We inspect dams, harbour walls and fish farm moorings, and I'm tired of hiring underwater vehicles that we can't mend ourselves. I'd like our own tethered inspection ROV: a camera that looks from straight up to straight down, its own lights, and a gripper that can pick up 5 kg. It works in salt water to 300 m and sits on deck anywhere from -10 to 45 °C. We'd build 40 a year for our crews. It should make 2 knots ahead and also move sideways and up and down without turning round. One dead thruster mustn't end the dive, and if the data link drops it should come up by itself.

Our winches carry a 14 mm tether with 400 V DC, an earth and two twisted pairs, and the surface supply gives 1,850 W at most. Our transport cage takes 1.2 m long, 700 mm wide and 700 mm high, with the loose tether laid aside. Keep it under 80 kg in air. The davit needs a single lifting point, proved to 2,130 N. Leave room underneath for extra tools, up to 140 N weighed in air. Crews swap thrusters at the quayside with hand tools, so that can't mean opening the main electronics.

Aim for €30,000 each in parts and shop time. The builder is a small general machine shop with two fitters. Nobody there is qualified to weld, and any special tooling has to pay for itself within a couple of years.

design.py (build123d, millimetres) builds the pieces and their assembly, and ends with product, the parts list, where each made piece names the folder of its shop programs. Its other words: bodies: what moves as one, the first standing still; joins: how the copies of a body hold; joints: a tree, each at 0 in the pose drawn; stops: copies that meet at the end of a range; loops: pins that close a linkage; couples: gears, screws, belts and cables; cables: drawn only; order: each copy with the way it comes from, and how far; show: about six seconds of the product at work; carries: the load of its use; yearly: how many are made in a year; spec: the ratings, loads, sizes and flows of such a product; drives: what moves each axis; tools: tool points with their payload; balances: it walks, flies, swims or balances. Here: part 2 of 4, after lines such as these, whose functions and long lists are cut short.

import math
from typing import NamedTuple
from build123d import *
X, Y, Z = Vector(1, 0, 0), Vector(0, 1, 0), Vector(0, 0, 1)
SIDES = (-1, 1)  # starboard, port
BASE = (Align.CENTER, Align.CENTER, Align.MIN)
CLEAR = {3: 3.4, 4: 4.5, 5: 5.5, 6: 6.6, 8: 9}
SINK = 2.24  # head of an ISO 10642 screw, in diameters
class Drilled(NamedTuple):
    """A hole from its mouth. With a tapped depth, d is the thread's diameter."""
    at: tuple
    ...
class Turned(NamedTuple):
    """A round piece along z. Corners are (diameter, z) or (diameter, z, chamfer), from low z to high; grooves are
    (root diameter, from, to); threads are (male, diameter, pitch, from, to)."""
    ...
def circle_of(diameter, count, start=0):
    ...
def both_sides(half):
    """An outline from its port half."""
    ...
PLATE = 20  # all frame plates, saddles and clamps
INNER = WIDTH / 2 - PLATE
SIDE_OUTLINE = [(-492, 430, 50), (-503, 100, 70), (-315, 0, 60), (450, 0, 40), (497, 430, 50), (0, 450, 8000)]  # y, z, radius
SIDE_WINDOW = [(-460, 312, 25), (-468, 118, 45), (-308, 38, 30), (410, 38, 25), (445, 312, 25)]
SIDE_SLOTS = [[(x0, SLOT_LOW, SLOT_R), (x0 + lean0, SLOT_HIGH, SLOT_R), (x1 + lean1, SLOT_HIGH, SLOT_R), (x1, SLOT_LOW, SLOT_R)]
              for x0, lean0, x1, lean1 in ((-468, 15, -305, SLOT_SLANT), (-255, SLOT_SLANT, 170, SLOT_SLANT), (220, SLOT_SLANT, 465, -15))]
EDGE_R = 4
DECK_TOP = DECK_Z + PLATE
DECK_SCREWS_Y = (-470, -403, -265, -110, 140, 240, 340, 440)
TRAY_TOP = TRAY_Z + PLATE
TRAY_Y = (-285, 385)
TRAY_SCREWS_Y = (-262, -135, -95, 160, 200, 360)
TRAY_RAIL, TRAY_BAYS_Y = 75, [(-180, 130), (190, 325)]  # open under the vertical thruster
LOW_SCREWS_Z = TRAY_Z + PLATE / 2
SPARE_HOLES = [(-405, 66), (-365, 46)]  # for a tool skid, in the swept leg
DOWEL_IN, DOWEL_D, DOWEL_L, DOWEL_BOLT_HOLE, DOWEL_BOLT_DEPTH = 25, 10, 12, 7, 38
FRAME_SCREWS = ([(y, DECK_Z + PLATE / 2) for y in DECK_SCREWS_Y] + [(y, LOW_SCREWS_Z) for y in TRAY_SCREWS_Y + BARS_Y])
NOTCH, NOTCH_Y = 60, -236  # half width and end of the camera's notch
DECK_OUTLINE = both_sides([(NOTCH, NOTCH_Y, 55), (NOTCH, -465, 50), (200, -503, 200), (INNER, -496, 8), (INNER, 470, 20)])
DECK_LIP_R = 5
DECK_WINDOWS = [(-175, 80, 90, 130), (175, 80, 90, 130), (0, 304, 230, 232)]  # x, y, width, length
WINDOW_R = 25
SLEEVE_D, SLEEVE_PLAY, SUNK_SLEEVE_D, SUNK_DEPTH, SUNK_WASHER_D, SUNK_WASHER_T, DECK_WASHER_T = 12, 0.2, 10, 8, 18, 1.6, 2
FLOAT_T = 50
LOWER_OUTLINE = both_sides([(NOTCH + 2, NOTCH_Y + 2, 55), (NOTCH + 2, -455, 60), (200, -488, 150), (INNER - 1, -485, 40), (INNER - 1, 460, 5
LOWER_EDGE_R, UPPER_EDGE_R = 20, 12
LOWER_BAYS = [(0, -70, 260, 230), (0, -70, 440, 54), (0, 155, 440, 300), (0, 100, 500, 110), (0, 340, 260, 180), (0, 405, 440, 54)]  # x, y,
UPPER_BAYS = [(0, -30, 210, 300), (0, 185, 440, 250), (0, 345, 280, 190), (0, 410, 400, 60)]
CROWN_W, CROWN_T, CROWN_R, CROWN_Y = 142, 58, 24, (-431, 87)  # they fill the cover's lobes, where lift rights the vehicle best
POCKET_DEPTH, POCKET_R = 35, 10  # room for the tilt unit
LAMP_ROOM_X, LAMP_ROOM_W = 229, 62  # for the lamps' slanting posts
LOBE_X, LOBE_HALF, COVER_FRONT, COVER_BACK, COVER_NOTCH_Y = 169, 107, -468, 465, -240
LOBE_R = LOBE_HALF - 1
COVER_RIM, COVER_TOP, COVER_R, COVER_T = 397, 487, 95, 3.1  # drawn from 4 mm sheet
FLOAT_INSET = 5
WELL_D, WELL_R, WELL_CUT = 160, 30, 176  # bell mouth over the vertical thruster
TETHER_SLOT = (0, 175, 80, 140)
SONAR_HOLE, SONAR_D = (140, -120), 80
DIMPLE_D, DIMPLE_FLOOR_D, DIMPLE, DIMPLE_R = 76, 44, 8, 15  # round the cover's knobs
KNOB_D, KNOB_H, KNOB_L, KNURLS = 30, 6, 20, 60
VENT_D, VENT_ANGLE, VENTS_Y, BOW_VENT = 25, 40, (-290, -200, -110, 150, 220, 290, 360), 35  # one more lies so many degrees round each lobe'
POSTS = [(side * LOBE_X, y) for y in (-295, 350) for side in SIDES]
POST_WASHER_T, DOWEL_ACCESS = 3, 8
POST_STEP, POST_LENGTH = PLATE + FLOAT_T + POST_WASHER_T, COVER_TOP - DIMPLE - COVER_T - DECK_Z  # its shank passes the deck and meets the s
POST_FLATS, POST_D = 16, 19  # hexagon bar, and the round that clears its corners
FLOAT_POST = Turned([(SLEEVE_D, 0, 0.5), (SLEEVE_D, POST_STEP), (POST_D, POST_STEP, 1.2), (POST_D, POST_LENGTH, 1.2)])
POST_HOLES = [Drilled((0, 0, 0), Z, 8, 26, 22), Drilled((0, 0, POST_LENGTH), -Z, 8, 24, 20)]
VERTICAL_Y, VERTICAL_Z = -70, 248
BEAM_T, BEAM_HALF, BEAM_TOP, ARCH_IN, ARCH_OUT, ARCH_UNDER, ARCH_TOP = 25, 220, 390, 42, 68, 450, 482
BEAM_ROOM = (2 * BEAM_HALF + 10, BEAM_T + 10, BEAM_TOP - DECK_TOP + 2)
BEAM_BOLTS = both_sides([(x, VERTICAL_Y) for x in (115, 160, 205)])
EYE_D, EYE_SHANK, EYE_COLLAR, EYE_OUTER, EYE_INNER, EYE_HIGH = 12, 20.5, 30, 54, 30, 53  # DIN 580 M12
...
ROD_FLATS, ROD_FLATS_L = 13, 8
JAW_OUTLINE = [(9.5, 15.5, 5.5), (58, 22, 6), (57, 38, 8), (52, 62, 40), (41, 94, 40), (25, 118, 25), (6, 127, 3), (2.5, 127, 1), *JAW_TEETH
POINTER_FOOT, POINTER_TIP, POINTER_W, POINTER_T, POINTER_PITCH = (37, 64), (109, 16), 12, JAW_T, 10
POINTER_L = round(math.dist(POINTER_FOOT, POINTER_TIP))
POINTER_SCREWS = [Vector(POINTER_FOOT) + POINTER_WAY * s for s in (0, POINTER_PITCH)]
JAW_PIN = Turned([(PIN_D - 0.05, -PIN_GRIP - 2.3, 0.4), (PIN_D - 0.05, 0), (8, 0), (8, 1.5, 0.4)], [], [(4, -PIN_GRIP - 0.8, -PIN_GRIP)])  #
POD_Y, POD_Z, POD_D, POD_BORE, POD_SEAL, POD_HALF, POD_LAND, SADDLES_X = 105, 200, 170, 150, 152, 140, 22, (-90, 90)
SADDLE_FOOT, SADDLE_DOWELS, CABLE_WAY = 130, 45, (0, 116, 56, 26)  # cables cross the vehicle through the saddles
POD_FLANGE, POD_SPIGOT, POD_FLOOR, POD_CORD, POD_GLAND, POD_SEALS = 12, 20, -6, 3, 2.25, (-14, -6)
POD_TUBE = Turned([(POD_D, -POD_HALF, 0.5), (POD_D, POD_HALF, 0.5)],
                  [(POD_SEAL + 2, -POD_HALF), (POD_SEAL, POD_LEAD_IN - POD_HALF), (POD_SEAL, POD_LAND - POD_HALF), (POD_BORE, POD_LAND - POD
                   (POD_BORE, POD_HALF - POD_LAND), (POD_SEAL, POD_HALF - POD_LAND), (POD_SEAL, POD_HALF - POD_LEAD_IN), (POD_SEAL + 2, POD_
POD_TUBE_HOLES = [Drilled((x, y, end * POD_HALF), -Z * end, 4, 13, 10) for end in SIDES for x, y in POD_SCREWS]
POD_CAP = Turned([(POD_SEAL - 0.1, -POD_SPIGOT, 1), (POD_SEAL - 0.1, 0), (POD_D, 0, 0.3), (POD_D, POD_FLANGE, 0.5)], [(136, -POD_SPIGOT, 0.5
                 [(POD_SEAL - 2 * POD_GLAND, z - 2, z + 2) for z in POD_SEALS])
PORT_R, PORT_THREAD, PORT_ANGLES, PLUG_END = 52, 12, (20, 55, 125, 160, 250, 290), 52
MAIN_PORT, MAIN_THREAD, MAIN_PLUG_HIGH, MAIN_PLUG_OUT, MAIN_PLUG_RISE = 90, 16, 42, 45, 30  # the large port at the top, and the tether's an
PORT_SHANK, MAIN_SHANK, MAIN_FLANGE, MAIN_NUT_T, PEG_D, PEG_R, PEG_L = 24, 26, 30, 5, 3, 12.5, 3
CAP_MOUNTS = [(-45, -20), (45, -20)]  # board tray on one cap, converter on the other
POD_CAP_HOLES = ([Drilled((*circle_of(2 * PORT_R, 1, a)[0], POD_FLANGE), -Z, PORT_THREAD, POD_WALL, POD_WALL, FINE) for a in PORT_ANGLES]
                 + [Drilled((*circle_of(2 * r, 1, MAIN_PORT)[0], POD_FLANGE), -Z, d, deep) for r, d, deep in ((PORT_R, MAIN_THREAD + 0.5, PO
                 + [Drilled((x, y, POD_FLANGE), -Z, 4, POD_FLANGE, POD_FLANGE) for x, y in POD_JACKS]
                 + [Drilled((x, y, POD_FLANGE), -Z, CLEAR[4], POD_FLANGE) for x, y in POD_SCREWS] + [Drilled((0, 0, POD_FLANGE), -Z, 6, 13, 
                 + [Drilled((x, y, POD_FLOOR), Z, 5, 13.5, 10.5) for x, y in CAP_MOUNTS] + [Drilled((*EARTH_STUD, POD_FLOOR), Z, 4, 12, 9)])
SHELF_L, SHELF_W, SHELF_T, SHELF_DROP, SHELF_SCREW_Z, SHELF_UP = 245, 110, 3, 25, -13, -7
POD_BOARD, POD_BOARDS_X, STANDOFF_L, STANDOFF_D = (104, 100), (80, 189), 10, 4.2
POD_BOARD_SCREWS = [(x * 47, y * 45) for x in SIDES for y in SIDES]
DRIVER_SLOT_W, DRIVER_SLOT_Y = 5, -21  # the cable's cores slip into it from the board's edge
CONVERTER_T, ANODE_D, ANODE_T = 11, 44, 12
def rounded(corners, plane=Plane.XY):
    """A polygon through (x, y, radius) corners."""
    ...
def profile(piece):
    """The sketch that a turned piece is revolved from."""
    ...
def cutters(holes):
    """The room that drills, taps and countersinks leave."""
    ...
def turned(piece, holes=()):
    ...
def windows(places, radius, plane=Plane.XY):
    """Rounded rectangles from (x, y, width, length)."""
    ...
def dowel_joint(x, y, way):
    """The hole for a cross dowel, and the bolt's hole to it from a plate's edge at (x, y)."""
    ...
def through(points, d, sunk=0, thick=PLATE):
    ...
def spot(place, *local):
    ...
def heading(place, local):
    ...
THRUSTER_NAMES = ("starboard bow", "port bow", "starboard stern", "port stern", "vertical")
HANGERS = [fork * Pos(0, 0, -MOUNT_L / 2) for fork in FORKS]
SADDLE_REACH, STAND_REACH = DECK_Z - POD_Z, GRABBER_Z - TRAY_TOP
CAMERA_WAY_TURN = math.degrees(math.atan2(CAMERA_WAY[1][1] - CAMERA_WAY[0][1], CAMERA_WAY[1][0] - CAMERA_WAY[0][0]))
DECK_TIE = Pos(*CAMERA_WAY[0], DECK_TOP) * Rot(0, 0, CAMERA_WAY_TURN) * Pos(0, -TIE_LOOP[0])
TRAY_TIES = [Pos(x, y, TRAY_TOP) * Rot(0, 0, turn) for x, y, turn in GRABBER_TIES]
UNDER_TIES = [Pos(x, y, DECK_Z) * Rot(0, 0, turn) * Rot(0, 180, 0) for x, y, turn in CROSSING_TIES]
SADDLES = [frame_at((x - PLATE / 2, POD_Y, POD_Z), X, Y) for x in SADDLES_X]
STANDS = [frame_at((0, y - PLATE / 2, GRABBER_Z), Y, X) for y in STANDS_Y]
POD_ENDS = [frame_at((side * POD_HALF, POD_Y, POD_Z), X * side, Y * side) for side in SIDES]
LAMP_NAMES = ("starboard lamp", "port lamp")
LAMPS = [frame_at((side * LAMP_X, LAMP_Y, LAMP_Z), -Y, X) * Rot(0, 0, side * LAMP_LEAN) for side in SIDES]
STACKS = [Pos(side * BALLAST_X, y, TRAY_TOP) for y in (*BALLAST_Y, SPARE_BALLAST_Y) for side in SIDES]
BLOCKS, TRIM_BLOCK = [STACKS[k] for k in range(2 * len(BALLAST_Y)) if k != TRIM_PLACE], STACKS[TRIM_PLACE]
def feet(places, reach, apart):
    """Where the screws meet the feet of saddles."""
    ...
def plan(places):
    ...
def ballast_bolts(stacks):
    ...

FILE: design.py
def pod_port(side, angle):
    """A port on the outer face of a pod cap, by its angle from the bow toward the top."""
    return POD_ENDS[side > 0] * Pos(*circle_of(2 * PORT_R, 1, angle if side < 0 else 180 - angle)[0], POD_FLANGE)


HUNG_FEET = feet(SADDLES, SADDLE_REACH, SADDLE_DOWELS)
STAND_FEET = feet(STANDS, STAND_REACH, STAND_DOWELS)
# Screwed up through the lower clamps into the deck, these stand as studs, so that the tilt unit comes out from above.
TILT_BOLTS = [(x, TILT_Y + side * (TUBE_D / 2 + CLAMP_SCREW_OUT)) for x in TILT_CLAMPS_X for side in SIDES]
SUNK_BOLTS = plan([hanger * Pos(x, 0, z) for hanger in HANGERS for x, z in HANGER_SCREWS] + [lamp * Pos(0, 0, LAMP_POST_Z + ahead) for lamp in LAMPS for ahead in LAMP_POST_SCREWS])
INSERTS, BALLAST_BOLTS, TRIM_BOLTS = ballast_bolts(STACKS), ballast_bolts(BLOCKS), ballast_bolts([TRIM_BLOCK])
TILT_CABLE = (TILT_TAIL_X - ELBOW_HIGH, TILT_Y)
# Power enters and leaves by the starboard cap and signals by the port cap, so no thruster's current passes the compass.
# Each kind of unit has its own number of pins and the tether its own shell, so no plug fits a socket of another voltage.
PORTS = {"tether": (-1, MAIN_PORT), "starboard bow": (-1, 20), "port bow": (-1, 125), "starboard stern": (-1, 290), "port stern": (-1, 160), "vertical": (-1, 55),
         "camera": (1, 20), "starboard lamp": (1, 125), "port lamp": (1, 55), "tilt": (1, 160), "grabber": (1, 290)}
PORT_KINDS = {"Tether": ["tether"], "Thruster": THRUSTER_NAMES, "Camera": ["camera"], "Lamp": LAMP_NAMES, "Actuator": ["tilt", "grabber"]}
VENT_PORTS, DEPTH_PORT = [(side, 250) for side in SIDES], (1, MAIN_PORT)


# ================================================================ frame
SIDE_HOLES = through(FRAME_SCREWS, CLEAR[6], 6) + through(SPARE_HOLES, CLEAR[8])
SIDE_BACK_SINKS = [Drilled((y, z, 0), Z, CLEAR[6], PLATE, sink=6 * SINK) for y, z in FRAME_SCREWS]  # one plate serves both sides


def make_side_frame():
    with BuildPart() as frame:
        extrude(rounded(SIDE_OUTLINE), PLATE, dir=Z)
        for opening in [SIDE_WINDOW] + SIDE_SLOTS:
            extrude(rounded(opening), PLATE, dir=Z, mode=Mode.SUBTRACT)
        rims = frame.edges().group_by(Axis.Z)
        fillet(rims[0] + rims[-1], EDGE_R)
        add(cutters(SIDE_HOLES), mode=Mode.SUBTRACT)
        add(cutters(SIDE_BACK_SINKS), mode=Mode.SUBTRACT)
    return frame.part


def edge_joints(places):
    return [hole for side in SIDES for y in places for hole in dowel_joint(side * INNER, y, -X * side)]


def tie_holes(ties):
    return [Drilled((x, y, PLATE), -Z, 5, PLATE, PLATE) for x, y in plan(ties)]


def tilt_room(clamps, plane=Plane.XY):
    """The room for the tilt unit and its anode, from the notch outward: with its clamps, or with its cable elbow."""
    end = TILT_TAIL_X - BUTTON_H - 3
    places = [((end - NOTCH / 2) / 2, TILT_Y, -end - NOTCH / 2, TUBE_D + 4)]
    if clamps:
        places += [(x, TILT_Y, PLATE + 8, TUBE_D + 2 * CLAMP_EAR + 10) for x in TILT_CLAMPS_X]
    else:
        places.append((TILT_TAIL_X, TILT_Y, 2 * ELBOW_HIGH + 22, 26))
    return windows(places, POCKET_R, plane)


DECK_HOLES = (edge_joints(DECK_SCREWS_Y) + through(plan(HUNG_FEET), CLEAR[6], 6) + [Drilled((x, y, PLATE), -Z, 6, PLATE, PLATE) for x, y in TILT_BOLTS]
              + through(POSTS + BEAM_BOLTS + BRACKET_BOLTS, SLEEVE_D + SLEEVE_PLAY) + through(SUNK_BOLTS, SUNK_SLEEVE_D + SLEEVE_PLAY)
              + [Drilled((x, y, PLATE), -Z, SUNK_WASHER_D + 1, SUNK_DEPTH) for x, y in SUNK_BOLTS] + tie_holes([DECK_TIE] + UNDER_TIES))


def make_deck():
    with BuildPart() as deck:
        extrude(rounded(DECK_OUTLINE), PLATE, dir=Z)
        fillet(deck.edges().group_by(Axis.Z)[-1], DECK_LIP_R)
        extrude(windows(DECK_WINDOWS, WINDOW_R), PLATE, dir=Z, mode=Mode.SUBTRACT)
        extrude(tilt_room(clamps=False), PLATE, dir=Z, mode=Mode.SUBTRACT)
        with Locations((0, VERTICAL_Y)):
            Cylinder(DUCT_D / 2 + 3, PLATE, align=BASE, mode=Mode.SUBTRACT)
        for cutter in cutters(DECK_HOLES):
            add(cutter, mode=Mode.SUBTRACT)
    return deck.part


TRAY_HOLES = edge_joints(TRAY_SCREWS_Y) + [Drilled((x, y, PLATE), -Z, INSERT_D, PLATE, PLATE, FINE) for x, y in INSERTS] + tie_holes(TRAY_TIES)
TRAY_UNDER_HOLES = [Drilled((x, y, 0), Z, CLEAR[6], PLATE, sink=6 * SINK) for x, y in plan(STAND_FEET)]


def make_bottom_tray():
    with BuildPart() as tray:
        extrude(windows([(0, sum(TRAY_Y) / 2, 2 * INNER, TRAY_Y[1] - TRAY_Y[0])], 3), PLATE)
        bays = [(0, (a + b) / 2, 2 * (INNER - TRAY_RAIL), b - a) for a, b in TRAY_BAYS_Y]
        extrude(windows(bays, WINDOW_R), PLATE, dir=Z, mode=Mode.SUBTRACT)
        for cutter in cutters(TRAY_HOLES + TRAY_UNDER_HOLES):
            add(cutter, mode=Mode.SUBTRACT)
    return tray.part


BAR_HOLES = edge_joints([LOW_SCREWS_Z])


def make_cross_bar():
    with BuildPart() as bar:
        extrude(windows([(0, TRAY_TOP / 2, 2 * INNER, TRAY_TOP)], 2), PLATE)
        for cutter in cutters(BAR_HOLES):
            add(cutter, mode=Mode.SUBTRACT)
    return bar.part


BEAM_HOLES = ([Drilled((x, DECK_TOP, BEAM_T / 2), Y, 8, BEAM_TOP - DECK_TOP, BEAM_TOP - DECK_TOP) for x, _ in BEAM_BOLTS]
              + [Drilled((0, ARCH_TOP, BEAM_T / 2), -Y, EYE_D, ARCH_TOP - ARCH_UNDER, ARCH_TOP - ARCH_UNDER)]
              + [Drilled((side * (FORK_IN + FORK_T), VERTICAL_Z + z, BEAM_T / 2), -X * side, CLEAR[6], FORK_T) for side, z in MOUNT_SCREWS])


def make_lift_beam():
    """Drawn flat, with the vehicle's height along y."""
    low, high, cheek = VERTICAL_Z + MOUNT_Z - MOUNT_L / 2, VERTICAL_Z + MOUNT_Z + MOUNT_L / 2, FORK_IN + FORK_T
    inside = [(ARCH_IN, ARCH_UNDER, 12), (ARCH_IN, high + 3, 7), (FORK_IN, high, 0), (FORK_IN, low, 1)]
    outside = [(cheek, low, 3), (cheek, high - 2, 7), (ARCH_OUT, DECK_TOP, 7), (BEAM_HALF, DECK_TOP, 2), (BEAM_HALF, BEAM_TOP, 5), (ARCH_OUT, BEAM_TOP, 30), (ARCH_OUT, ARCH_TOP, 40)]
    with BuildPart() as beam:
        extrude(rounded(both_sides(inside + outside)), BEAM_T, dir=Z)
        for cutter in cutters(BEAM_HOLES):
            add(cutter, mode=Mode.SUBTRACT)
    return beam.part


BRACKET_CLAMP_HOLES = [(side * TETHER_SCREWS_APART / 2, TETHER_CLAMP_Z - DECK_TOP) for side in SIDES]


def make_tether_bracket():
    """Its foot lies along +x from the upright's outer face."""
    with BuildPart() as bracket:
        bent = rounded([(0, 0, 2 * BRACKET_T), (BRACKET_FOOT, 0, 0), (BRACKET_FOOT, BRACKET_T, 0), (BRACKET_T, BRACKET_T, BRACKET_T), (BRACKET_T, BRACKET_HIGH, 0), (0, BRACKET_HIGH, 0)], Plane.XZ)
        extrude(bent, BRACKET_W / 2, both=True)
        holes = through([(s, 0) for s in BRACKET_BOLTS_IN], CLEAR[8], thick=BRACKET_T) + [Drilled((0, y, z), X, CLEAR[6], BRACKET_T) for y, z in BRACKET_CLAMP_HOLES]
        add(cutters(holes), mode=Mode.SUBTRACT)
    return bracket.part


BALLAST_HOLES = through([(0, end * BALLAST_PITCH / 2) for end in SIDES], CLEAR[8], thick=BALLAST[2])


def make_ballast_block():
    with BuildPart() as block:
        Box(*BALLAST, align=BASE)
        add(cutters(BALLAST_HOLES), mode=Mode.SUBTRACT)
    return block.part


# ================================================================ floats and cover
def lobed_outline(inset, plane=Plane.XY):
    """The cover's plan, drawn in by inset."""
    inner, outer, radius = LOBE_X - LOBE_HALF + inset, LOBE_X + LOBE_HALF - inset, LOBE_R - inset
    return rounded(both_sides([(inner, COVER_NOTCH_Y + inset, 55 + inset), (inner, COVER_FRONT + inset, radius), (outer, COVER_FRONT + inset, radius),
                               (outer, COVER_BACK - inset, radius)]), plane)


LOWER_HOLES = through(POSTS, SLEEVE_D + 1, thick=FLOAT_T) + through([TILT_CABLE], 24, thick=FLOAT_T)
UPPER_HOLES = through(POSTS, SLEEVE_D + 1, thick=FLOAT_T)
# a screwdriver reaches the slots of the deck's cross dowels
ACCESS_HOLES = through([(side * (INNER - DOWEL_IN), y) for side in SIDES for y in DECK_SCREWS_Y[1:-1]], DOWEL_ACCESS, thick=FLOAT_T)
CROWN_HOLES = through([(0, POSTS[0][1])], 40, thick=CROWN_T)


def make_lower_float():
    with BuildPart() as foam:
        extrude(rounded(LOWER_OUTLINE), FLOAT_T, dir=Z)
        fillet(foam.edges().group_by(Axis.Z)[0], LOWER_EDGE_R)
        extrude(windows(LOWER_BAYS, WINDOW_R), FLOAT_T, mode=Mode.SUBTRACT)
        with BuildSketch():
            for hanger in HANGERS:
                middle, across = spot(hanger, 0, 0, MOUNT_L / 2), heading(hanger, X)
                with Locations((middle.X, middle.Y)):
                    RectangleRounded(HANGER_FOOT + 8, MOUNT_L + 8, POCKET_R, math.degrees(math.atan2(across.Y, across.X)))
            with Locations([(side * LAMP_ROOM_X, LAMP_Y - LAMP_POST_Z - (LAMP_POST_NOSE - LAMP_TONGUE) / 2) for side in SIDES]):
                RectangleRounded(LAMP_ROOM_W, LAMP_POST_NOSE + LAMP_TONGUE + 8, POCKET_R)
        extrude(amount=FLOAT_T, mode=Mode.SUBTRACT)
        extrude(tilt_room(True, Plane.XY.offset(FLOAT_T)), POCKET_DEPTH, dir=-Z, mode=Mode.SUBTRACT)
        add(cutters(LOWER_HOLES), mode=Mode.SUBTRACT)
    return foam.part


def beam_room():
    return windows([(0, VERTICAL_Y, *BEAM_ROOM[:2])], POCKET_R)


def camera_way():
    with BuildSketch() as channel:
        for start, stop in zip(CAMERA_WAY, CAMERA_WAY[1:]):
            SlotCenterPoint((Vector(start) + Vector(stop)) / 2, stop, CAMERA_WAY_W)
    return channel.sketch


def tie_room():
    with BuildSketch() as room, Locations(Pos(*CAMERA_WAY[0]) * Rot(0, 0, CAMERA_WAY_TURN) * Pos(0, -TIE_LOOP[0] / 2)):
        RectangleRounded(*TIE_ROOM[:2], POCKET_R)
    return room.sketch


def make_upper_float():
    with BuildPart() as foam:
        extrude(lobed_outline(FLOAT_INSET), FLOAT_T, dir=Z)
        fillet(foam.edges().group_by(Axis.Z)[-1], UPPER_EDGE_R)
        extrude(windows(UPPER_BAYS, WINDOW_R), FLOAT_T, mode=Mode.SUBTRACT)
        extrude(tilt_room(True), POCKET_DEPTH, dir=Z, mode=Mode.SUBTRACT)
        extrude(beam_room(), BEAM_ROOM[2], dir=Z, mode=Mode.SUBTRACT)
        extrude(tie_room(), TIE_ROOM[2], dir=Z, mode=Mode.SUBTRACT)
        extrude(camera_way(), CAMERA_WAY_H, dir=Z, mode=Mode.SUBTRACT)
        add(cutters(UPPER_HOLES + ACCESS_HOLES), mode=Mode.SUBTRACT)
    return foam.part


def make_crown_float():
    with BuildPart() as foam:
        extrude(rounded(both_sides([(CROWN_W / 2, y, CROWN_W / 2 - 1) for y in CROWN_Y])), CROWN_T, dir=Z)
        fillet(foam.edges().group_by(Axis.Z)[-1], CROWN_R)
        add(cutters(CROWN_HOLES), mode=Mode.SUBTRACT)
    return foam.part


def cover_form(inset):
    """The solid under the cover's outer face, or under a face that lies inset within it."""
    top, floor = COVER_TOP - inset, COVER_TOP - WELL_R - 6 - inset
    with BuildPart() as form:
        extrude(lobed_outline(inset, Plane.XY.offset(top)), COVER_R + 5, dir=-Z)
        fillet(form.edges().group_by(Axis.Z)[-1], COVER_R - inset)
        wall, rim = WELL_D / 2 + inset, WELL_D / 2 + WELL_R + 10
        well = rounded([(0, floor, 0), (wall, floor, 5 + inset), (wall, top, WELL_R - inset), (rim, top, 0), (rim, top + 5, 0), (0, top + 5, 0)], Plane.XZ.offset(-VERTICAL_Y))
        revolve(well, Axis((0, VERTICAL_Y, 0), Z), mode=Mode.SUBTRACT)
        flank = (DIMPLE_D - DIMPLE_FLOOR_D) / 2
        seat = DIMPLE_FLOOR_D / 2 + inset * math.tan(math.atan2(DIMPLE, flank) / 2)
        dimple = rounded([(0, top - DIMPLE, 0), (seat, top - DIMPLE, DIMPLE_R + inset), (seat + 2 * flank, top + DIMPLE, 0), (0, top + DIMPLE, 0)], Plane.XZ)
        with Locations(POSTS):
            add(revolve(dimple, Axis.Z, mode=Mode.PRIVATE), mode=Mode.SUBTRACT)
        fillet(form.edges(Select.NEW), DIMPLE_R - inset)
    return form.part


def vent(side, y, ahead=0):
    outward = (X * side).rotate(Axis.Z, -side * ahead)
    way = outward * math.cos(math.radians(VENT_ANGLE)) + Z * math.sin(math.radians(VENT_ANGLE))
    middle = Vector(side * (LOBE_X + LOBE_HALF - LOBE_R), y, COVER_TOP - COVER_R) + outward * (LOBE_R - COVER_R)
    return Drilled(middle + way * COVER_R, -way, VENT_D, 3 * COVER_T)


COVER_VENTS = [vent(side, y) for side in SIDES for y in VENTS_Y] + [vent(side, COVER_FRONT + LOBE_R, BOW_VENT) for side in SIDES]
COVER_HOLES = [Drilled((x, y, COVER_TOP - DIMPLE), -Z, CLEAR[8], 2 * COVER_T) for x, y in POSTS]


def make_cover():
    with BuildPart() as cover:
        add(cover_form(0))
        split(bisect_by=Plane.XY.offset(COVER_RIM))
        add(cover_form(COVER_T), mode=Mode.SUBTRACT)
        with Locations((0, VERTICAL_Y, COVER_RIM)):
            Cylinder(WELL_CUT / 2, COVER_R, align=BASE, mode=Mode.SUBTRACT)
        extrude(windows([TETHER_SLOT], WINDOW_R, Plane.XY.offset(COVER_TOP)), -2 * COVER_T, mode=Mode.SUBTRACT)
        add(cutters(COVER_VENTS + COVER_HOLES + [Drilled((*SONAR_HOLE, COVER_TOP), -Z, SONAR_D, 2 * COVER_T)]), mode=Mode.SUBTRACT)
    return cover.part


def make_float_post():
    with BuildPart() as post:
        with BuildSketch():
            RegularPolygon(POST_FLATS / 2, 6, major_radius=False)
        extrude(amount=POST_LENGTH)
        revolve(profile(FLOAT_POST), Axis.Z, mode=Mode.INTERSECT)
        add(cutters(POST_HOLES), mode=Mode.SUBTRACT)
    return post.part


# ================================================================ hangers and clamps
def saddle_holes(bore, reach, dowels):
    return [hole for side in SIDES for hole in dowel_joint(side * dowels, reach, -Y) + [Drilled((side * (bore / 2 + CLAMP_SCREW_OUT), SLIT, PLATE / 2), Y, 6, 20, 16)]]


def saddle(bore, reach, foot, dowels, cable_way=None):
    """Half a clamp on a leg that ends at y = reach."""
    ear, neck = bore / 2 + CLAMP_EAR, min(bore / 2 + 36, reach - 12)
    with BuildPart() as part:
        extrude(rounded(both_sides([(ear, SLIT, 2), (ear, 26, 10), (foot / 2, neck, 12), (foot / 2, reach, 2)])), PLATE, dir=Z)
        Cylinder(bore / 2, PLATE, align=BASE, mode=Mode.SUBTRACT)
        if cable_way:
            extrude(windows([cable_way], cable_way[3] / 2 - 1), PLATE, mode=Mode.SUBTRACT)
        for cutter in cutters(saddle_holes(bore, reach, dowels)):
            add(cutter, mode=Mode.SUBTRACT)
    return part.part


def clamp_holes(bore, gap):
    return [Drilled((side * (bore / 2 + CLAMP_SCREW_OUT), -gap - EAR_T, PLATE / 2), Y, CLEAR[6], EAR_T) for side in SIDES]


def clamp(bore, gap):
    """The strap that closes a saddle; its ears end gap short of the bore's axis."""
    ear = bore / 2 + CLAMP_EAR
    with BuildPart() as part:
        with BuildSketch() as strap:
            Circle(bore / 2 + CLAMP_RING)
            split(bisect_by=Plane.XZ.offset(gap))
            with Locations((0, -gap - EAR_T / 2)):
                RectangleRounded(2 * ear, EAR_T, 2)
            fillet([v for v in strap.vertices() if abs(v.Y + gap + EAR_T) < 0.01 and abs(v.X) < bore / 2 + CLAMP_RING], CLAMP_R)
            Circle(bore / 2, mode=Mode.SUBTRACT)
        extrude(amount=PLATE)
        add(cutters(clamp_holes(bore, gap)), mode=Mode.SUBTRACT)
    return part.part


HANGER_HOLES = ([Drilled(spot(Rot(-TIP_ANGLE, 0, 0), side * (FORK_IN + FORK_T), 0, z - MOUNT_Z) + Z * (MOUNT_L / 2), -X * side, CLEAR[6], FORK_T) for side, z in MOUNT_SCREWS]
                + [Drilled((x, HANGER_REACH, z), -Y, 6, HANGER_FOOT_T, HANGER_FOOT_T) for x, z in HANGER_SCREWS]
                + [Drilled((side * TIE_BAR[0] / 2, TIE_UP, MOUNT_L / 2), -X * side, 5, 19, 16) for side in SIDES])
POD_SADDLE = (POD_D, SADDLE_REACH, SADDLE_FOOT, SADDLE_DOWELS)
GRABBER_STAND = (TUBE_D, STAND_REACH, STAND_FOOT, STAND_DOWELS)
POD_CLAMP, ACTUATOR_CLAMP = (POD_D, SLIT), (TUBE_D, PLATE / 2 + SLIT)


def make_thruster_hanger():
    web, bar, foot, shoulder, sole = HANGER_WEB / 2, TIE_BAR[0] / 2, HANGER_FOOT / 2, FORK_TOP + FORK_T, HANGER_REACH - HANGER_FOOT_T
    under, over = TIE_UP - TIE_BAR[1] / 2, TIE_UP + TIE_BAR[1] / 2
    fork = [(FORK_IN, FORK_TOP, FORK_R), (FORK_IN, -FORK_DOWN, 1), (FORK_IN + FORK_T, -FORK_DOWN, 3), (FORK_IN + FORK_T, shoulder, FORK_R + 5), (web, shoulder, 6.5)]
    leg = [(web, under, 6.5), (bar, under, 1), (bar, over, 1), (web, over, 6.5), (web, sole, 8), (foot, sole, 2), (foot, HANGER_REACH, 1)]
    with BuildPart() as hanger:
        extrude(rounded(both_sides(fork + leg)), MOUNT_L, dir=Z)
        for cutter in cutters(HANGER_HOLES):
            add(cutter, mode=Mode.SUBTRACT)
    return hanger.part


def make_pod_saddle():
    return saddle(*POD_SADDLE, CABLE_WAY)


def make_grabber_stand():
    return saddle(*GRABBER_STAND)


def make_pod_clamp():
    return clamp(*POD_CLAMP)


def make_actuator_clamp():
    return clamp(*ACTUATOR_CLAMP)


# ================================================================ thruster
def make_thruster_housing():
    with BuildPart() as housing:
        revolve(profile(THRUSTER_HOUSING), Axis.Z)
        with Locations([(side * (FLATS + PLATE) / 2, 0, MOUNT_Z) for side in SIDES]):
            Box(PLATE, HOUSING_D, FLATS_L, mode=Mode.SUBTRACT)
        for cutter in cutters(HOUSING_HOLES):
            add(cutter, mode=Mode.SUBTRACT)
    return housing.part


def pry_notches(seal):
    with BuildSketch() as notches:
        with PolarLocations((seal + LAND_STEP + NOTCH_W) / 2 + 0.2, 2, 90):
            SlotOverall(NOTCH_L, NOTCH_W, 90)
    return notches.sketch


def notched_cap(shape, holes, seal):
    with BuildPart() as cap:
        add(turned(shape, holes))
        extrude(pry_notches(seal), NOTCH_DEPTH, mode=Mode.SUBTRACT)
    return cap.part


def make_end_cap():
    return notched_cap(END_CAP, END_CAP_HOLES, HOUSING_SEAL)


def make_coupling_can():
    return turned(COUPLING_CAN, CAN_HOLES)


def make_motor_shaft():
    return turned(MOTOR_SHAFT, MOTOR_SHAFT_HOLES)


def make_lead_guard():
    return round_board(STATOR_D - 0.4, [], GUARD_HOLES, GUARD_HOLE, GUARD_T)


def make_bearing_spacer():
    return turned(BEARING_SPACER)


def make_spinner():
    return turned(SPINNER)

def make_duct():
    inner, outer, collar = DUCT_BORE / 2, DUCT_D / 2, COLLAR_OUT / 2
    with BuildPart() as duct:
        with BuildSketch(Plane.XZ):
            with BuildLine():
                lip_in, lip_out, flare = (inner + 1.7, 0.8 - DUCT_HALF), (inner + 3.8, 1.1 - DUCT_HALF), (inner + 0.5, 8 - DUCT_HALF)
                ThreePointArc(lip_out, (inner + 2.7, -DUCT_HALF), lip_in)
                TangentArc(flare, lip_in, tangent=Vector(flare) - Vector(inner, THROAT_Z))
                Line(flare, (inner, THROAT_Z))
                TangentArc((inner, THROAT_Z), (outer - 3.5, DUCT_HALF), tangent=(0.02, 1))
                Polyline((outer - 3.5, DUCT_HALF), (outer, DUCT_HALF), (outer, DUCT_HALF - DUCT_LIP))
                TangentArc((inner + DUCT_WALL, THROAT_Z), (outer, DUCT_HALF - DUCT_LIP), tangent=(0.02, 1))
                Line((inner + DUCT_WALL, THROAT_Z), lip_out)
            make_face()
            Polygon((CAN_FLANGE / 2 + 0.2, DUCT_HALF), (CAN_FLANGE / 2 + 0.3, DUCT_HALF - COLLAR_T), (collar - 3.8, DUCT_HALF - COLLAR_T), (collar - 3.5, COLLAR_END),
                    (collar, COLLAR_END), (collar - 0.3, DUCT_HALF), align=None)
        revolve(axis=Axis.Z)
        add(duct_struts())
        add(cutters([Drilled((x, y, DUCT_HALF), -Z, CLEAR[4], COLLAR_T) for x, y in DUCT_SCREWS]), mode=Mode.SUBTRACT)
    return duct.part


def duct_struts():
    inner, outer, collar = DUCT_BORE / 2, DUCT_D / 2, COLLAR_OUT / 2
    with BuildPart() as struts:
        with BuildSketch(Plane.XY.offset(THROAT_Z)):
            with PolarLocations((collar + outer) / 2, 4, 45):
                Rectangle(outer - collar + 8, STRUT_T)
        extrude(amount=DUCT_HALF - THROAT_Z, taper=1)
        between = [(collar - 2, DUCT_HALF), (collar - 2, COLLAR_END), (collar, COLLAR_END), (inner, THROAT_Z), (inner + 2, THROAT_Z), (inner + 4.5, 28), (outer - 2, DUCT_HALF)]
        revolve(rounded([(*corner, 0) for corner in between], Plane.XZ), Axis.Z, mode=Mode.INTERSECT)
    return struts.part


PROP_HOLES = [Drilled((0, 0, HUB_TIP), Z, BUSH_D, HUB_FLOOR - HUB_TIP, reamed=True)]


def blade_edge(radius, chord):
    """Where a blade's section ends, from its middle."""
    return Vector(2 * math.pi * radius, -PROP_PITCH).normalized() * chord / 2


def hub_room():
    """The half section of what is cored out of the hub: the magnet's seat, and a trough round the bushes' boss."""
    seat, boss = OUTER_MAGNET[1] / 2 + 0.05, BUSH_FLANGE / 2 + 0.3
    return rounded([(0, HUB_FLOOR, 0), (boss, HUB_FLOOR, 0), (boss + 0.3, HUB_TIP + HUB_WALL, 1), (15.5, HUB_TIP + HUB_WALL, 1.5), (seat - 1, HUB_FLOOR - 6.5, 25),
                    (seat - 0.8, MAGNET_Z, 0), (seat, MAGNET_Z, 0), (seat + 0.45, HUB_END, 0), (0, HUB_END, 0)], Plane.XZ)


def make_left_propeller():
    """Three wide-tipped blades of even pitch on a hub that takes the outer magnet ring."""
    with BuildPart() as blade:
        for radius, chord, thick in BLADE_ROWS:
            with BuildSketch(Plane.YZ.offset(radius)):
                middle, edge, land = Vector(0, BLADE_Z), blade_edge(radius, chord), Y * BLADE_LAND / 2
                belly = Z.cross(edge).normalized() * thick / 2
                with BuildLine():  # the same on both faces, as it pushes both ways
                    for way in SIDES:
                        ThreePointArc(middle + (land - edge) * way, middle + belly * way, middle + (land + edge) * way)
                        Line(middle + (edge + land) * way, middle + (edge - land) * way)
                make_face()
        loft()
        Cylinder(PROP_D / 2, 2 * DUCT_HALF, mode=Mode.INTERSECT)
    with BuildPart() as prop:
        revolve(rounded([(0, HUB_TIP, 0), (18, HUB_TIP, 0), (HUB_D / 2 - 0.3, HUB_FLOOR - 8, 30), (HUB_D / 2, BLADE_Z, 0), (HUB_D / 2 - 0.3, HUB_END, 0), (0, HUB_END, 0)], Plane.XZ), Axis.Z)
        with PolarLocations(0, BLADES, BLADE_START):
            add(blade.part)
        revolve(hub_room(), Axis.Z, mode=Mode.SUBTRACT)
        add(cutters(PROP_HOLES), mode=Mode.SUBTRACT)
    return prop.part


def make_right_propeller():
    with BuildPart() as prop:
        add(make_left_propeller())
        mirror(about=Plane.YZ, mode=Mode.REPLACE)
    return prop.part


def round_board(diameter, screws, leads=(), lead_hole=0, thick=BOARD_T):
    with BuildPart() as board:
        Cylinder(diameter / 2, thick, align=BASE)
        add(cutters(through(screws, 3.2, thick=thick) + through(leads, lead_hole, thick=thick)), mode=Mode.SUBTRACT)
    return board.part


def make_driver_insulator():
    return round_board(FILM_D, DRIVER_SCREWS, [(0, 0)], FILM_BORE, FILM_T)


def make_driver_board():
    with BuildPart() as board:
        add(round_board(DRIVER_D, DRIVER_SCREWS))
        with BuildSketch():
            SlotCenterPoint((0, -DRIVER_D / 2), (0, DRIVER_SLOT_Y), DRIVER_SLOT_W)
        extrude(amount=BOARD_T, mode=Mode.SUBTRACT)
    return board.part


# ================================================================ lamps and camera
def make_window():
    return turned(WINDOW)


def make_bezel():
    return turned(BEZEL)


def make_lamp_body():
    with BuildPart() as body:
        revolve(profile(LAMP_BODY), Axis.Z)
        with Locations((0, LAMP_FLAT, LAMP_STOP_Z)):  # seat for the post
            Box(LAMP_D, LAMP_D, LAMP_L, align=(Align.CENTER, Align.MIN, Align.MAX), mode=Mode.SUBTRACT)
        for cutter in cutters(LAMP_HOLES):
            add(cutter, mode=Mode.SUBTRACT)
    return body.part


def make_reflector():
    return turned(REFLECTOR)


def lamp_post_holes(side):
    return through([(0, 0)], 8.2, thick=LAMP_POST_T) + [Drilled(LAMP_POST_TOP + X * side * ahead, -LAMP_POST_UP, 6, 17, 14) for ahead in LAMP_POST_SCREWS]


def lamp_post_outline(side):
    """The tongue is round about the bolt between its two stop edges."""
    slant, top = math.tan(math.radians(LAMP_SWING / 2)), math.ceil(LAMP_POST_TOP.dot(LAMP_POST_UP) / LAMP_POST_UP.Y) + 1
    corners = [(-LAMP_TONGUE, -LAMP_TONGUE / slant, 4), (LAMP_TONGUE, -LAMP_TONGUE * slant, LAMP_TONGUE), (LAMP_TONGUE, LAMP_POST_STEP, 7), (LAMP_POST_NOSE, LAMP_POST_STEP, 10),
               (LAMP_POST_NOSE, top, 1), (-LAMP_TONGUE, top, 1)]
    return rounded([(side * x, y, radius) for x, y, radius in corners])


def make_port_lamp_post():
    """Drawn flat on the face that the lamp lies against: x points ahead from the bolt, and y up the slant."""
    with BuildPart() as post:
        extrude(lamp_post_outline(1), LAMP_POST_T, dir=Z)
        split(bisect_by=Plane(LAMP_POST_TOP, z_dir=-LAMP_POST_UP))
        add(cutters(lamp_post_holes(1)), mode=Mode.SUBTRACT)
    return post.part


def make_starboard_lamp_post():
    with BuildPart() as post:
        add(make_port_lamp_post())
        mirror(about=Plane.YZ, mode=Mode.REPLACE)
    return post.part


def make_led_board():
    return round_board(LED_BOARD_D, LED_SCREWS, [(0, 0)], LEAD_HOLE)


def make_camera_body():
    return turned(CAMERA_BODY, CAMERA_HOLES)


CRADLE_SEAT = -13  # under the cross screw's head
CRADLE_HOLES = [Drilled((-CRADLE_HALF, 0, 0), X, STUB_D, STUB_L + 4, reamed=True), Drilled((CRADLE_SCREW_X, 0, -CRADLE_HUB), Z, 10, CRADLE_HUB + CRADLE_SEAT),
                Drilled((CRADLE_SCREW_X, 0, -CRADLE_HUB), Z, CLEAR[5], CRADLE_HUB + STUB_D)]


def make_cradle():
    with BuildPart() as cradle:
        side = rounded([(CRADLE_FRONT, CRADLE_TOP, 6), (CRADLE_FRONT, CRADLE_SOLE, 8), (-22, CRADLE_SOLE, 6), (-11, -CRADLE_HUB, 8), (CRADLE_BACK, -CRADLE_HUB, 14),
                        (CRADLE_BACK, CRADLE_TOP, 6)], Plane.YZ)
        extrude(side, CRADLE_HALF, both=True)
        front = both_sides([(CRADLE_HALF + 1, -2 * CRADLE_HUB, 0), (CRADLE_HALF + 1, CRADLE_TOP - CRADLE_SHOULDER - 2, 0), (CRADLE_HALF - CRADLE_SHOULDER - 4, CRADLE_TOP + 3, 0)])
        extrude(rounded(front, Plane.XZ), -2 * CRADLE_FRONT, both=True, mode=Mode.INTERSECT)
        with Locations((0, 0, CAMERA_UP)):
            Cylinder(HOUSING_D / 2, -3 * CRADLE_FRONT, rotation=(90, 0, 0), mode=Mode.SUBTRACT)
        with Locations([(side * (HOUSING_D + BAND_T) / 2, BAND_Y) for side in SIDES]):  # ways for the band
            Box(3, BAND_W + 1, 3 * CRADLE_TOP, mode=Mode.SUBTRACT)
        with BuildSketch(Plane.YZ.offset(-CRADLE_HALF)):
            with BuildLine(mode=Mode.PRIVATE) as swing:
                CenterArc((0, 0), STOP_R, -90 - STOP_SWING, 2 * STOP_SWING)
            SlotArc(swing.edge(), STOP_D + 1)
        extrude(amount=STOP_GROOVE, dir=X, mode=Mode.SUBTRACT)
        for cutter in cutters(CRADLE_HOLES):
            add(cutter, mode=Mode.SUBTRACT)
    return cradle.part


# ================================================================ tilt unit and grabber
def make_actuator_tube():
    return turned(ACTUATOR_TUBE, TUBE_HOLES)


def make_actuator_cap():
    return notched_cap(ACTUATOR_CAP, ACTUATOR_CAP_HOLES, TAIL_SEAL)


def make_motor_plate():
    return turned(MOTOR_PLATE, MOTOR_PLATE_HOLES)


def make_tilt_nose():
    return turned(TILT_NOSE, TILT_NOSE_HOLES)


def keyed(shape, holes):
    """An output shaft with the keyway in its socket, which ends in the first hole."""
    with BuildPart() as shaft:
        add(turned(shape, holes))
        with Locations((0, 0, THIN_Z)):
            Box(KEYWAY_TOP, KEYWAY_W, holes[0].at[2] - THIN_Z, align=(Align.MIN, Align.CENTER, Align.MIN), mode=Mode.SUBTRACT)
    return shaft.part


def make_tilt_shaft():
    return keyed(TILT_SHAFT, TILT_SHAFT_HOLES)


def make_grabber_nose():
    with BuildPart() as nose:
        add(turned(GRABBER_NOSE, GRABBER_NOSE_HOLES))
        with Locations((0, 0, THRUST_TOP)):
            Box(NUT_WAY_D, NUT_WAY_W, NUT_WAY_END - THRUST_TOP, align=BASE, mode=Mode.SUBTRACT)
    return nose.part


def make_lead_screw():
    return keyed(LEAD_SCREW, LEAD_SCREW_HOLES)


def nut_outline():
    """The two lugs, on a root that keeps the cutter's rounds clear of the keyways' edges."""
    with BuildSketch() as outline:
        Circle(NUT_LUG_ROOT / 2)
        Rectangle(NUT_LUG_D + 2, NUT_LUG_W)
        fillet([v for v in outline.vertices() if abs(v.X) < NUT_D / 2 and abs(v.Y) > 1], 2)
    return outline.sketch


def make_drive_nut():
    with BuildPart() as nut:
        revolve(profile(DRIVE_NUT), Axis.Z)
        with BuildSketch(Plane.XY.offset(NUT_Z)):
            Circle(NUT_LUG_D)
            add(nut_outline(), mode=Mode.SUBTRACT)
        extrude(amount=NUT_LUG_L, mode=Mode.SUBTRACT)
    return nut.part


def make_push_rod():
    with BuildPart() as rod:
        add(turned(PUSH_ROD, PUSH_ROD_HOLES))
        with Locations([(0, side * (ROD_FLATS + ROD_D) / 2, ROD_END - ROD_FLATS_L) for side in SIDES]):
            Box(ROD_D, ROD_D, ROD_FLATS_L, align=BASE, mode=Mode.SUBTRACT)
    return rod.part


def cross_pins(radius, z, half):
    """Reamed holes across three arms."""
    arms = [Rot(0, 0, 120 * k) for k in range(3)]
    return [Drilled(spot(arm, radius, half, z), heading(arm, -Y), PIN_D, 2 * half, reamed=True) for arm in arms]


HEAD_HOLES = through(HEAD_SCREWS, CLEAR[4], thick=HEAD_T) + cross_pins(LUG_R, HEAD_T / 2, JAW_T / 2)
SPIDER_HOLES = through([(0, 0)], CLEAR[5], thick=SPIDER_T) + cross_pins(SPIDER_PIN[0], SPIDER_T / 2, FORK_HALF)


def make_jaw_head():
    with BuildPart() as head:
        with BuildSketch() as star:
            Circle(HEAD_D / 2)
            with PolarLocations(0, 3):
                Rectangle(LUG_R + EYE_R, JAW_T, align=(Align.MIN, Align.CENTER))
            fillet([v for v in star.vertices() if abs(math.hypot(v.X, v.Y) - HEAD_D / 2) < 0.01], 3.5)
            Circle(HEAD_PILOT / 2, mode=Mode.SUBTRACT)
        extrude(amount=HEAD_T)
        add(cutters(HEAD_HOLES), mode=Mode.SUBTRACT)
    return head.part


def make_spider():
    reach = SPIDER_PIN[0] + EYE_R
    with BuildPart() as spider:
        with BuildSketch() as star:
            with PolarLocations(0, 3):
                Rectangle(reach, 2 * FORK_HALF, align=(Align.MIN, Align.CENTER))
            fillet(star.vertices().sort_by_distance((0, 0, 0))[:3], 2.5)
            with PolarLocations(SPIDER_CORE - 1.5 + reach / 2, 3):
                RectangleRounded(reach, JAW_T + 2 * JAW_PLAY, 2.5, mode=Mode.SUBTRACT)
        extrude(amount=SPIDER_T)
        add(cutters(SPIDER_HOLES), mode=Mode.SUBTRACT)
    return spider.part


JAW_HOLES = ([Drilled((*pin, JAW_T), -Z, PIN_D, JAW_T, reamed=True) for pin in (SPIDER_PIN, HEEL_PIN)]
             + [Drilled(p + Z * JAW_T, -Z, 3, JAW_T, JAW_T) for p in POINTER_SCREWS])
LINK_HOLES = [Drilled((x, 0, LINK_T), -Z, PIN_D, LINK_T, reamed=True) for x in (0, LINK_L)]


def make_jaw():
    with BuildPart() as jaw:
        extrude(rounded(JAW_OUTLINE), JAW_T, dir=Z)
        add(cutters(JAW_HOLES), mode=Mode.SUBTRACT)
    return jaw.part


def strip(length, width, thick, holes):
    with BuildPart() as part:
        with BuildSketch():
            SlotCenterPoint((length / 2, 0), (length, 0), width)
        extrude(amount=thick)
        add(cutters(holes), mode=Mode.SUBTRACT)
    return part.part


def make_link():
    return strip(LINK_L, 2 * EYE_R, LINK_T, LINK_HOLES)


POINTER_HOLES = through([(0, 0), (POINTER_PITCH, 0)], CLEAR[3], thick=POINTER_T)


def make_pointer():
    return strip(POINTER_L, POINTER_W, POINTER_T, POINTER_HOLES)


def make_jaw_pin():
    return turned(JAW_PIN)


# ================================================================ pod
def make_pod_tube():
    return turned(POD_TUBE, POD_TUBE_HOLES)


def make_pod_cap():
    return turned(POD_CAP, POD_CAP_HOLES)


STANDOFFS = [(middle + x, y) for middle in POD_BOARDS_X for x, y in POD_BOARD_SCREWS]


def make_board_tray():
    with BuildPart() as tray:
        bent = rounded([(0, SHELF_T, 2 * SHELF_T), (0, -SHELF_DROP, 0), (SHELF_T, -SHELF_DROP, 0), (SHELF_T, 0, SHELF_T), (SHELF_L, 0, 0), (SHELF_L, SHELF_T, 0)], Plane.XZ)
        extrude(bent, SHELF_W / 2, both=True)
        add(cutters(through(STANDOFFS, STANDOFF_D, thick=SHELF_T) + [Drilled((0, y, SHELF_SCREW_Z), X, CLEAR[5], SHELF_T) for y, _ in CAP_MOUNTS]), mode=Mode.SUBTRACT)
    return tray.part


def pod_board():
    with BuildPart() as board:
        Box(*POD_BOARD, BOARD_T, align=BASE)
        add(cutters(through(POD_BOARD_SCREWS, 3.2, thick=BOARD_T)), mode=Mode.SUBTRACT)
    return board.part


def make_power_board():
    return pod_board()


def make_control_board():
    return pod_board()


# ================================================================ bought parts
def stepped(steps, bore=0, hexagon=None, socket=None):
    """Cylinders (diameter, from, to) along z, with a bore, a hexagon (across flats, from, to) or a hexagon socket."""
    with BuildPart() as part:
        for d, z0, z1 in steps:
            with Locations((0, 0, z0)):
                Cylinder(d / 2, z1 - z0, align=BASE)
        for six, mode in ((hexagon, Mode.ADD), (socket, Mode.SUBTRACT)):
            if six:
                with BuildSketch(Plane.XY.offset(six[1])):
                    RegularPolygon(six[0] / 2, 6, major_radius=False)
                extrude(amount=six[2] - six[1], mode=mode)
        if bore:
            Hole(bore / 2)
    return part.part


def ring(bore, outer, height):
    return stepped([(outer, 0, height)], bore)


def cap_screw(d, length):
    head, key = {3: (5.5, 2.5), 4: (7, 3), 5: (8.5, 4), 6: (10, 5), 8: (13, 6)}[d]
    return stepped([(d, -length, 0), (head, 0, d)], socket=(key, 0.45 * d, d))


def keyed_head(outside, key, z0, z1):
    with BuildPart() as screw:
        revolve(profile(Turned(outside)), Axis.Z)
        with BuildSketch(Plane.XY.offset(z0)):
            RegularPolygon(key / 2, 6, major_radius=False)
        extrude(amount=z1 - z0, mode=Mode.SUBTRACT)
    return screw.part


def sunk_screw(d, length):
    return keyed_head([(d, -length, 0.1 * d), (d, -d * (SINK - 1) / 2), (d * SINK, 0)], {3: 2, 6: 4}[d], -0.4 * d, 0)


def button_screw(d, length):
    head, key = {3: (5.7, 2), 5: (9.5, 3), 6: (10.5, 4)}[d]
    return keyed_head([(d, -length, 0.1 * d), (d, 0), (head, 0), (head, 0.08 * d), (0.85 * head, 0.3 * d), (0.5 * head, 0.55 * d)], key, 0.15 * d, 0.55 * d)


def hex_bolt(d, length):
    flats, high = {6: (10, 4), 8: (13, 5.3)}[d]
    return stepped([(d, -length, 0)], hexagon=(flats, 0, high))


def lock_nut(d):
    flats, high, top = {6: (10, 5.2, 7), 8: (13, 6.8, 9.2)}[d]
    return stepped([(flats - 0.8, 0, top)], d, (flats, 0, high))


def o_ring(bore, cord=CORD):
    """Drawn as it sits; a ring in an outside groove is bought 2 to 4 % smaller."""
    with BuildPart() as part:
        Torus((bore + cord) / 2, cord / 2)
    return part.part


def circlip(bore, outer, thick, gap):
    with BuildPart() as clip:
        add(ring(bore, outer, thick))
        Box(gap, outer, 3 * thick, align=(Align.CENTER, Align.MAX, Align.CENTER), mode=Mode.SUBTRACT)
    return clip.part


def bearing_rings(bore, width):
    """The inner ring with its track, and the outer ring with the row of balls."""
    section = BEARING_D - bore
    balls = (bore / 2 + 0.25 * section, 0.14 * section)
    with BuildPart() as inner:
        add(ring(bore, bore + 0.32 * section, width))
        with Locations((0, 0, width / 2)):
            Torus(balls[0], balls[1] + 0.04, mode=Mode.SUBTRACT)
    with BuildPart() as outer:
        add(ring(bore + 0.35 * section, BEARING_D, width))
        with Locations((0, 0, width / 2)):
            Torus(*balls)
    return inner.part, outer.part


def race_helper(bore, outside):
    with BuildPart() as washer:
        Cylinder(outside / 2, (RACE_H - 0.55 * RACE_BALL) / 2, align=(Align.CENTER, Align.CENTER, Align.MIN))
        Cylinder(bore / 2, RACE_H, mode=Mode.SUBTRACT)
        fillet(washer.edges().filter_by(GeomType.CIRCLE).group_by(Axis.Z)[0], RACE_R)
        with Locations((0, 0, RACE_H / 2 + 0.02 * RACE_BALL - 0.02)):
            Torus((RACE_BORE + RACE_OD) / 4, 0.52 * RACE_BALL, mode=Mode.SUBTRACT)  # the groove that the balls run in
    return washer.part


def make_race_housing_washer():
    return race_helper(RACE_HB, RACE_OD)


def make_race_balls():
    with BuildPart() as balls:
        Cylinder((RACE_BORE + RACE_OD) / 4 + 0.58 * RACE_BALL, 0.35 * RACE_BALL)  # the cage
        Cylinder((RACE_BORE + RACE_OD) / 4 - 0.58 * RACE_BALL, RACE_H, mode=Mode.SUBTRACT)
        with PolarLocations((RACE_BORE + RACE_OD) / 4, RACE_N):
            Sphere(RACE_BALL / 2)
    return Pos(0, 0, RACE_H / 2) * balls.part


def make_race_shaft_washer():
    return Location((0, 0, RACE_H), (180, 0, 0)) * race_helper(RACE_BORE, RACE_OD - 0.2)


def make_inner_magnet():
    with BuildPart() as magnet:
        add(stepped([(INNER_MAGNET[1], MAGNET_Z, MAGNET_Z + MAGNET_L), (MAGNET_HUB_D, MAGNET_Z + MAGNET_L, MAGNET_END)], INNER_MAGNET[0]))
        add(cutters([MAGNET_PIN]), mode=Mode.SUBTRACT)
    return magnet.part


def make_cover_knob():
    with BuildPart() as knob:
        revolve(profile(Turned([(8, -KNOB_L, 0.75), (8, 0), (KNOB_D, 0, 0.7), (KNOB_D, KNOB_H, 0.7)])), Axis.Z)
        with PolarLocations(KNOB_D / 2, KNURLS):
            Box(0.6, 0.6, KNOB_H, rotation=(0, 0, 45), align=BASE, mode=Mode.SUBTRACT)
    return knob.part


def make_tether_clamp():
    """One half, from the tether's axis along +y; the screws draw the two onto the boot."""
    width, high, length = TETHER_CLAMP
    with BuildPart() as half:
        with Locations((0, SLIT)):
            Box(width, high - SLIT, length, align=(Align.CENTER, Align.MIN, Align.CENTER))
        Cylinder(BOOT_D / 2, length, mode=Mode.SUBTRACT)
        add(cutters([Drilled((x, 0, 0), Y, CLEAR[6], high) for x, _ in BRACKET_CLAMP_HOLES]), mode=Mode.SUBTRACT)
    return half.part


def make_tether_boot():
    seat = TETHER_CLAMP[2] / 2 + 0.5
    return turned(Turned([(BOOT_COLLAR, -seat - 6, 1), (BOOT_COLLAR, -seat), (BOOT_D, -seat), (BOOT_D, seat), (BOOT_COLLAR, seat), (BOOT_COLLAR, seat + 6), (TETHER_D + 3, BOOT_L)],
                         [(TETHER_D, -seat - 6), (TETHER_D, BOOT_L)]))


def make_eye_bolt():
    with BuildPart() as bolt:
        add(stepped([(EYE_D, -EYE_SHANK, 0), (EYE_COLLAR, 0, 6)]))
        with Locations((0, 0, EYE_HIGH - EYE_OUTER / 2)):
            Torus((EYE_OUTER + EYE_INNER) / 4, (EYE_OUTER - EYE_INNER) / 4, rotation=(0, 90, 0))
    return bolt.part


def make_shackle():
    """Its pin lies along x."""
    with BuildPart() as shackle:
        with BuildLine(Plane.XZ) as bow:
            Line((-SHACKLE_R, 0), (-SHACKLE_R, SHACKLE_BOW))
            ThreePointArc((-SHACKLE_R, SHACKLE_BOW), (0, SHACKLE_BOW + SHACKLE_R), (SHACKLE_R, SHACKLE_BOW))
            Line((SHACKLE_R, SHACKLE_BOW), (SHACKLE_R, 0))
        with BuildSketch(), Locations((-SHACKLE_R, 0)):
            Circle(SHACKLE_D / 2)
        sweep(path=bow.wire())
        for side, hole in zip(SIDES, (SHACKLE_D, SHACKLE_D + 0.4)):
            with Locations((side * SHACKLE_R, 0, 0)):
                Cylinder(SHACKLE_D, SHACKLE_LUG, rotation=(0, 90, 0))
                Cylinder(hole / 2, SHACKLE_LUG, rotation=(0, 90, 0), mode=Mode.SUBTRACT)
    return shackle.part


def make_shackle_pin():
    """Along z from its collar."""
    with BuildPart() as pin:
        add(stepped([(SHACKLE_D, -SHACKLE_GAP - 2 * SHACKLE_LUG, 0), (SHACKLE_D + 5, 0, 3)]))
        with BuildSketch(Plane.XZ), Locations((0, 8)):
            RectangleRounded(SHACKLE_D + 3, 14, 4)
            Circle(2, mode=Mode.SUBTRACT)
        extrude(amount=2.5, both=True)
    return pin.part


def make_tether_grip():
    """Along z from the middle of its eye; the tether leaves the mesh beside the neck."""
    eye = (GRIP_EYE + GRIP_WIRE) / 2
    with BuildPart() as grip:
        Torus(eye, GRIP_WIRE / 2, rotation=(0, 90, 0))
        add(stepped([(2 * GRIP_WIRE + 2, eye - 1, eye + 25), (GRIP_WIRE + 2, eye, GRIP_NECK + 20)]))
        with Locations((GRIP_D / 2, 0, GRIP_NECK)):
            Cylinder(GRIP_D / 2, GRIP_L, align=BASE)
        with Locations((GRIP_D / 2, 0, GRIP_NECK / 2)):
            Cylinder(TETHER_D / 2, GRIP_NECK + GRIP_L, align=BASE, mode=Mode.SUBTRACT)
    return grip.part


def make_cable_tie():
    with BuildPart() as tie:
        add(ring(5.3, 10.6, TIE_EYE_T))
        with Locations((0, 3.5, 0)):
            Box(8, TIE_LOOP[0], TIE_EYE_T, align=(Align.CENTER, Align.MIN, Align.MIN))
        with Locations((0, TIE_LOOP[0], 0)):
            Box(8, 8, TIE_LOOP[1] - TIE_BUNDLE / 2 - 0.4, align=BASE)
        with BuildSketch(Plane.YZ), Locations(TIE_LOOP):
            Circle(TIE_BUNDLE / 2 + 1.3)
            Circle(TIE_BUNDLE / 2, mode=Mode.SUBTRACT)
        extrude(amount=2.4, both=True)
    return tie.part


def make_cross_dowel():
    with BuildPart() as dowel:
        Cylinder(DOWEL_D / 2, DOWEL_L)
        Cylinder(3, 12, rotation=(0, 90, 0), mode=Mode.SUBTRACT)
        with Locations((0, 0, DOWEL_L / 2)):
            Box(12, 1.5, 3, mode=Mode.SUBTRACT)
    return dowel.part

def make_stator():
    coils = [(STATOR_BORE + 2.6, -WINDING, 1), (STATOR_BORE + 2.6, 0), (STATOR_BORE, 0), (STATOR_BORE, STACK), (STATOR_BORE + 2.6, STACK), (STATOR_BORE + 2.6, STACK + WINDING + 2.5)]
    return turned(Turned([(STATOR_D - 4, -WINDING, 1), (STATOR_D - 4, 0), (STATOR_D, 0), (STATOR_D, STACK), (STATOR_D - 4, STACK), (STATOR_D - 4, STACK + WINDING + 2.5)], coils))


def gear_motor(gear_length):
    with BuildPart() as motor:
        add(stepped([(GEAR_BOSS, 0, 2.5), (GEAR_D, -gear_length, 0), (GEAR_D - 0.2, 14 - gear_length - MOTOR_CAN_L, -gear_length), (32, -gear_length - MOTOR_CAN_L, -gear_length)]))
        add(cutters([Drilled((0, 0, 2.5), -Z, GEAR_SHAFT + 0.1, 9.5)] + [Drilled((x, y, 0), -Z, 3, 7) for x, y in GEAR_SCREWS]), mode=Mode.SUBTRACT)
    return motor.part


def make_gear_motor_shaft():
    with BuildPart() as shaft:
        add(stepped([(GEAR_SHAFT, -7, GEAR_OUT)]))
        with BuildSketch(Plane.YZ), Locations((0, KEY_Z + KEY_L / 2)):
            SlotOverall(KEY_L, KEY_W, 90)
        extrude(amount=KEY_TOP)
    return shaft.part


def make_rod_wiper():
    """Drawn as it sits; its lip is 0.8 smaller when free."""
    return turned(Turned([(WIPER_D, 0, 0.3), (WIPER_D, WIPER_W), (WIPER_COLLAR - 0.4, WIPER_W), (ROD_D + 1.6, WIPER_H)], [(ROD_D + 1.6, 0), (ROD_D + 1.6, WIPER_W), (ROD_D, WIPER_H)]))


def make_penetrator():
    with BuildPart() as elbow:
        add(stepped([(PENETRATOR_D, -10, 0), (16, 0, 1.5), (14, 0, ELBOW_HIGH + 8)], hexagon=(16, 1.5, 5.5)))  # seal ring and lock nut
        add(Solid.make_cylinder(5.5, ELBOW_OUT, Plane((0, 0, ELBOW_HIGH), z_dir=X)))
    return elbow.part


def make_connector():
    return stepped([(PORT_THREAD, -PORT_SHANK, 0), (16, 0, 22)], hexagon=(19, 0, 7))


def make_plug():
    return turned(Turned([(22, 8, 1), (22, 30), (19, 32), (15, PLUG_END)], [(16, 8), (16, 22), (0, 22)]))


def make_tether_connector():
    with BuildPart() as connector:
        add(stepped([(MAIN_THREAD, -MAIN_SHANK, 0), (MAIN_FLANGE, 0, 7), (20, 0, 22)]))
        with Locations((0, -PEG_R, -PEG_L)):
            Cylinder(PEG_D / 2, PEG_L, align=BASE)
    return connector.part


MAIN_PLUG_WAY = Vector(*circle_of(2, 1, 180 - MAIN_PLUG_RISE)[0])


def make_tether_plug():
    with BuildPart() as plug:
        revolve(profile(Turned([(26, 8, 1), (26, 30), (24, 31), (24, MAIN_PLUG_HIGH + 12, 3)], [(20, 8), (20, 22), (0, 22)])), Axis.Z)
        add(Solid.make_cylinder(9, MAIN_PLUG_OUT, Plane((0, 0, MAIN_PLUG_HIGH), z_dir=MAIN_PLUG_WAY)))
    return plug.part


def make_camera_module():
    with BuildPart() as module:
        add(round_board(DRIVER_D, DRIVER_SCREWS))
        with Locations((0, 0, BOARD_T)):
            Box(38, 38, 68, align=BASE)
        add(stepped([(36, 68, 92)]))
        with Locations((0, 0, 130)):
            Sphere(41, mode=Mode.SUBTRACT)
    return module.part


def make_camera_band():
    def loop(inset):
        r = HOUSING_D / 2 + inset
        return rounded([(-r, CRADLE_SOLE - inset, inset + 0.3), (r, CRADLE_SOLE - inset, inset + 0.3), (r, CAMERA_UP + r, r - 0.01), (-r, CAMERA_UP + r, r - 0.01)], Plane.XZ.offset(-BAND_Y))
    with BuildPart() as band:
        extrude(loop(BAND_T), BAND_W / 2, both=True)
        extrude(loop(0), BAND_W / 2, both=True, mode=Mode.SUBTRACT)
        with Locations((0, BAND_Y, CRADLE_SOLE - 4)):  # its lock
            Box(12, BAND_W + 2, 4, align=BASE)
    return band.part


def make_converter():
    with BuildPart() as brick:
        with Locations((0, CAP_MOUNTS[0][1])):
            Box(104, 34, CONVERTER_T, align=BASE)
        add(cutters(through(CAP_MOUNTS, CLEAR[5], thick=CONVERTER_T)), mode=Mode.SUBTRACT)
    return brick.part
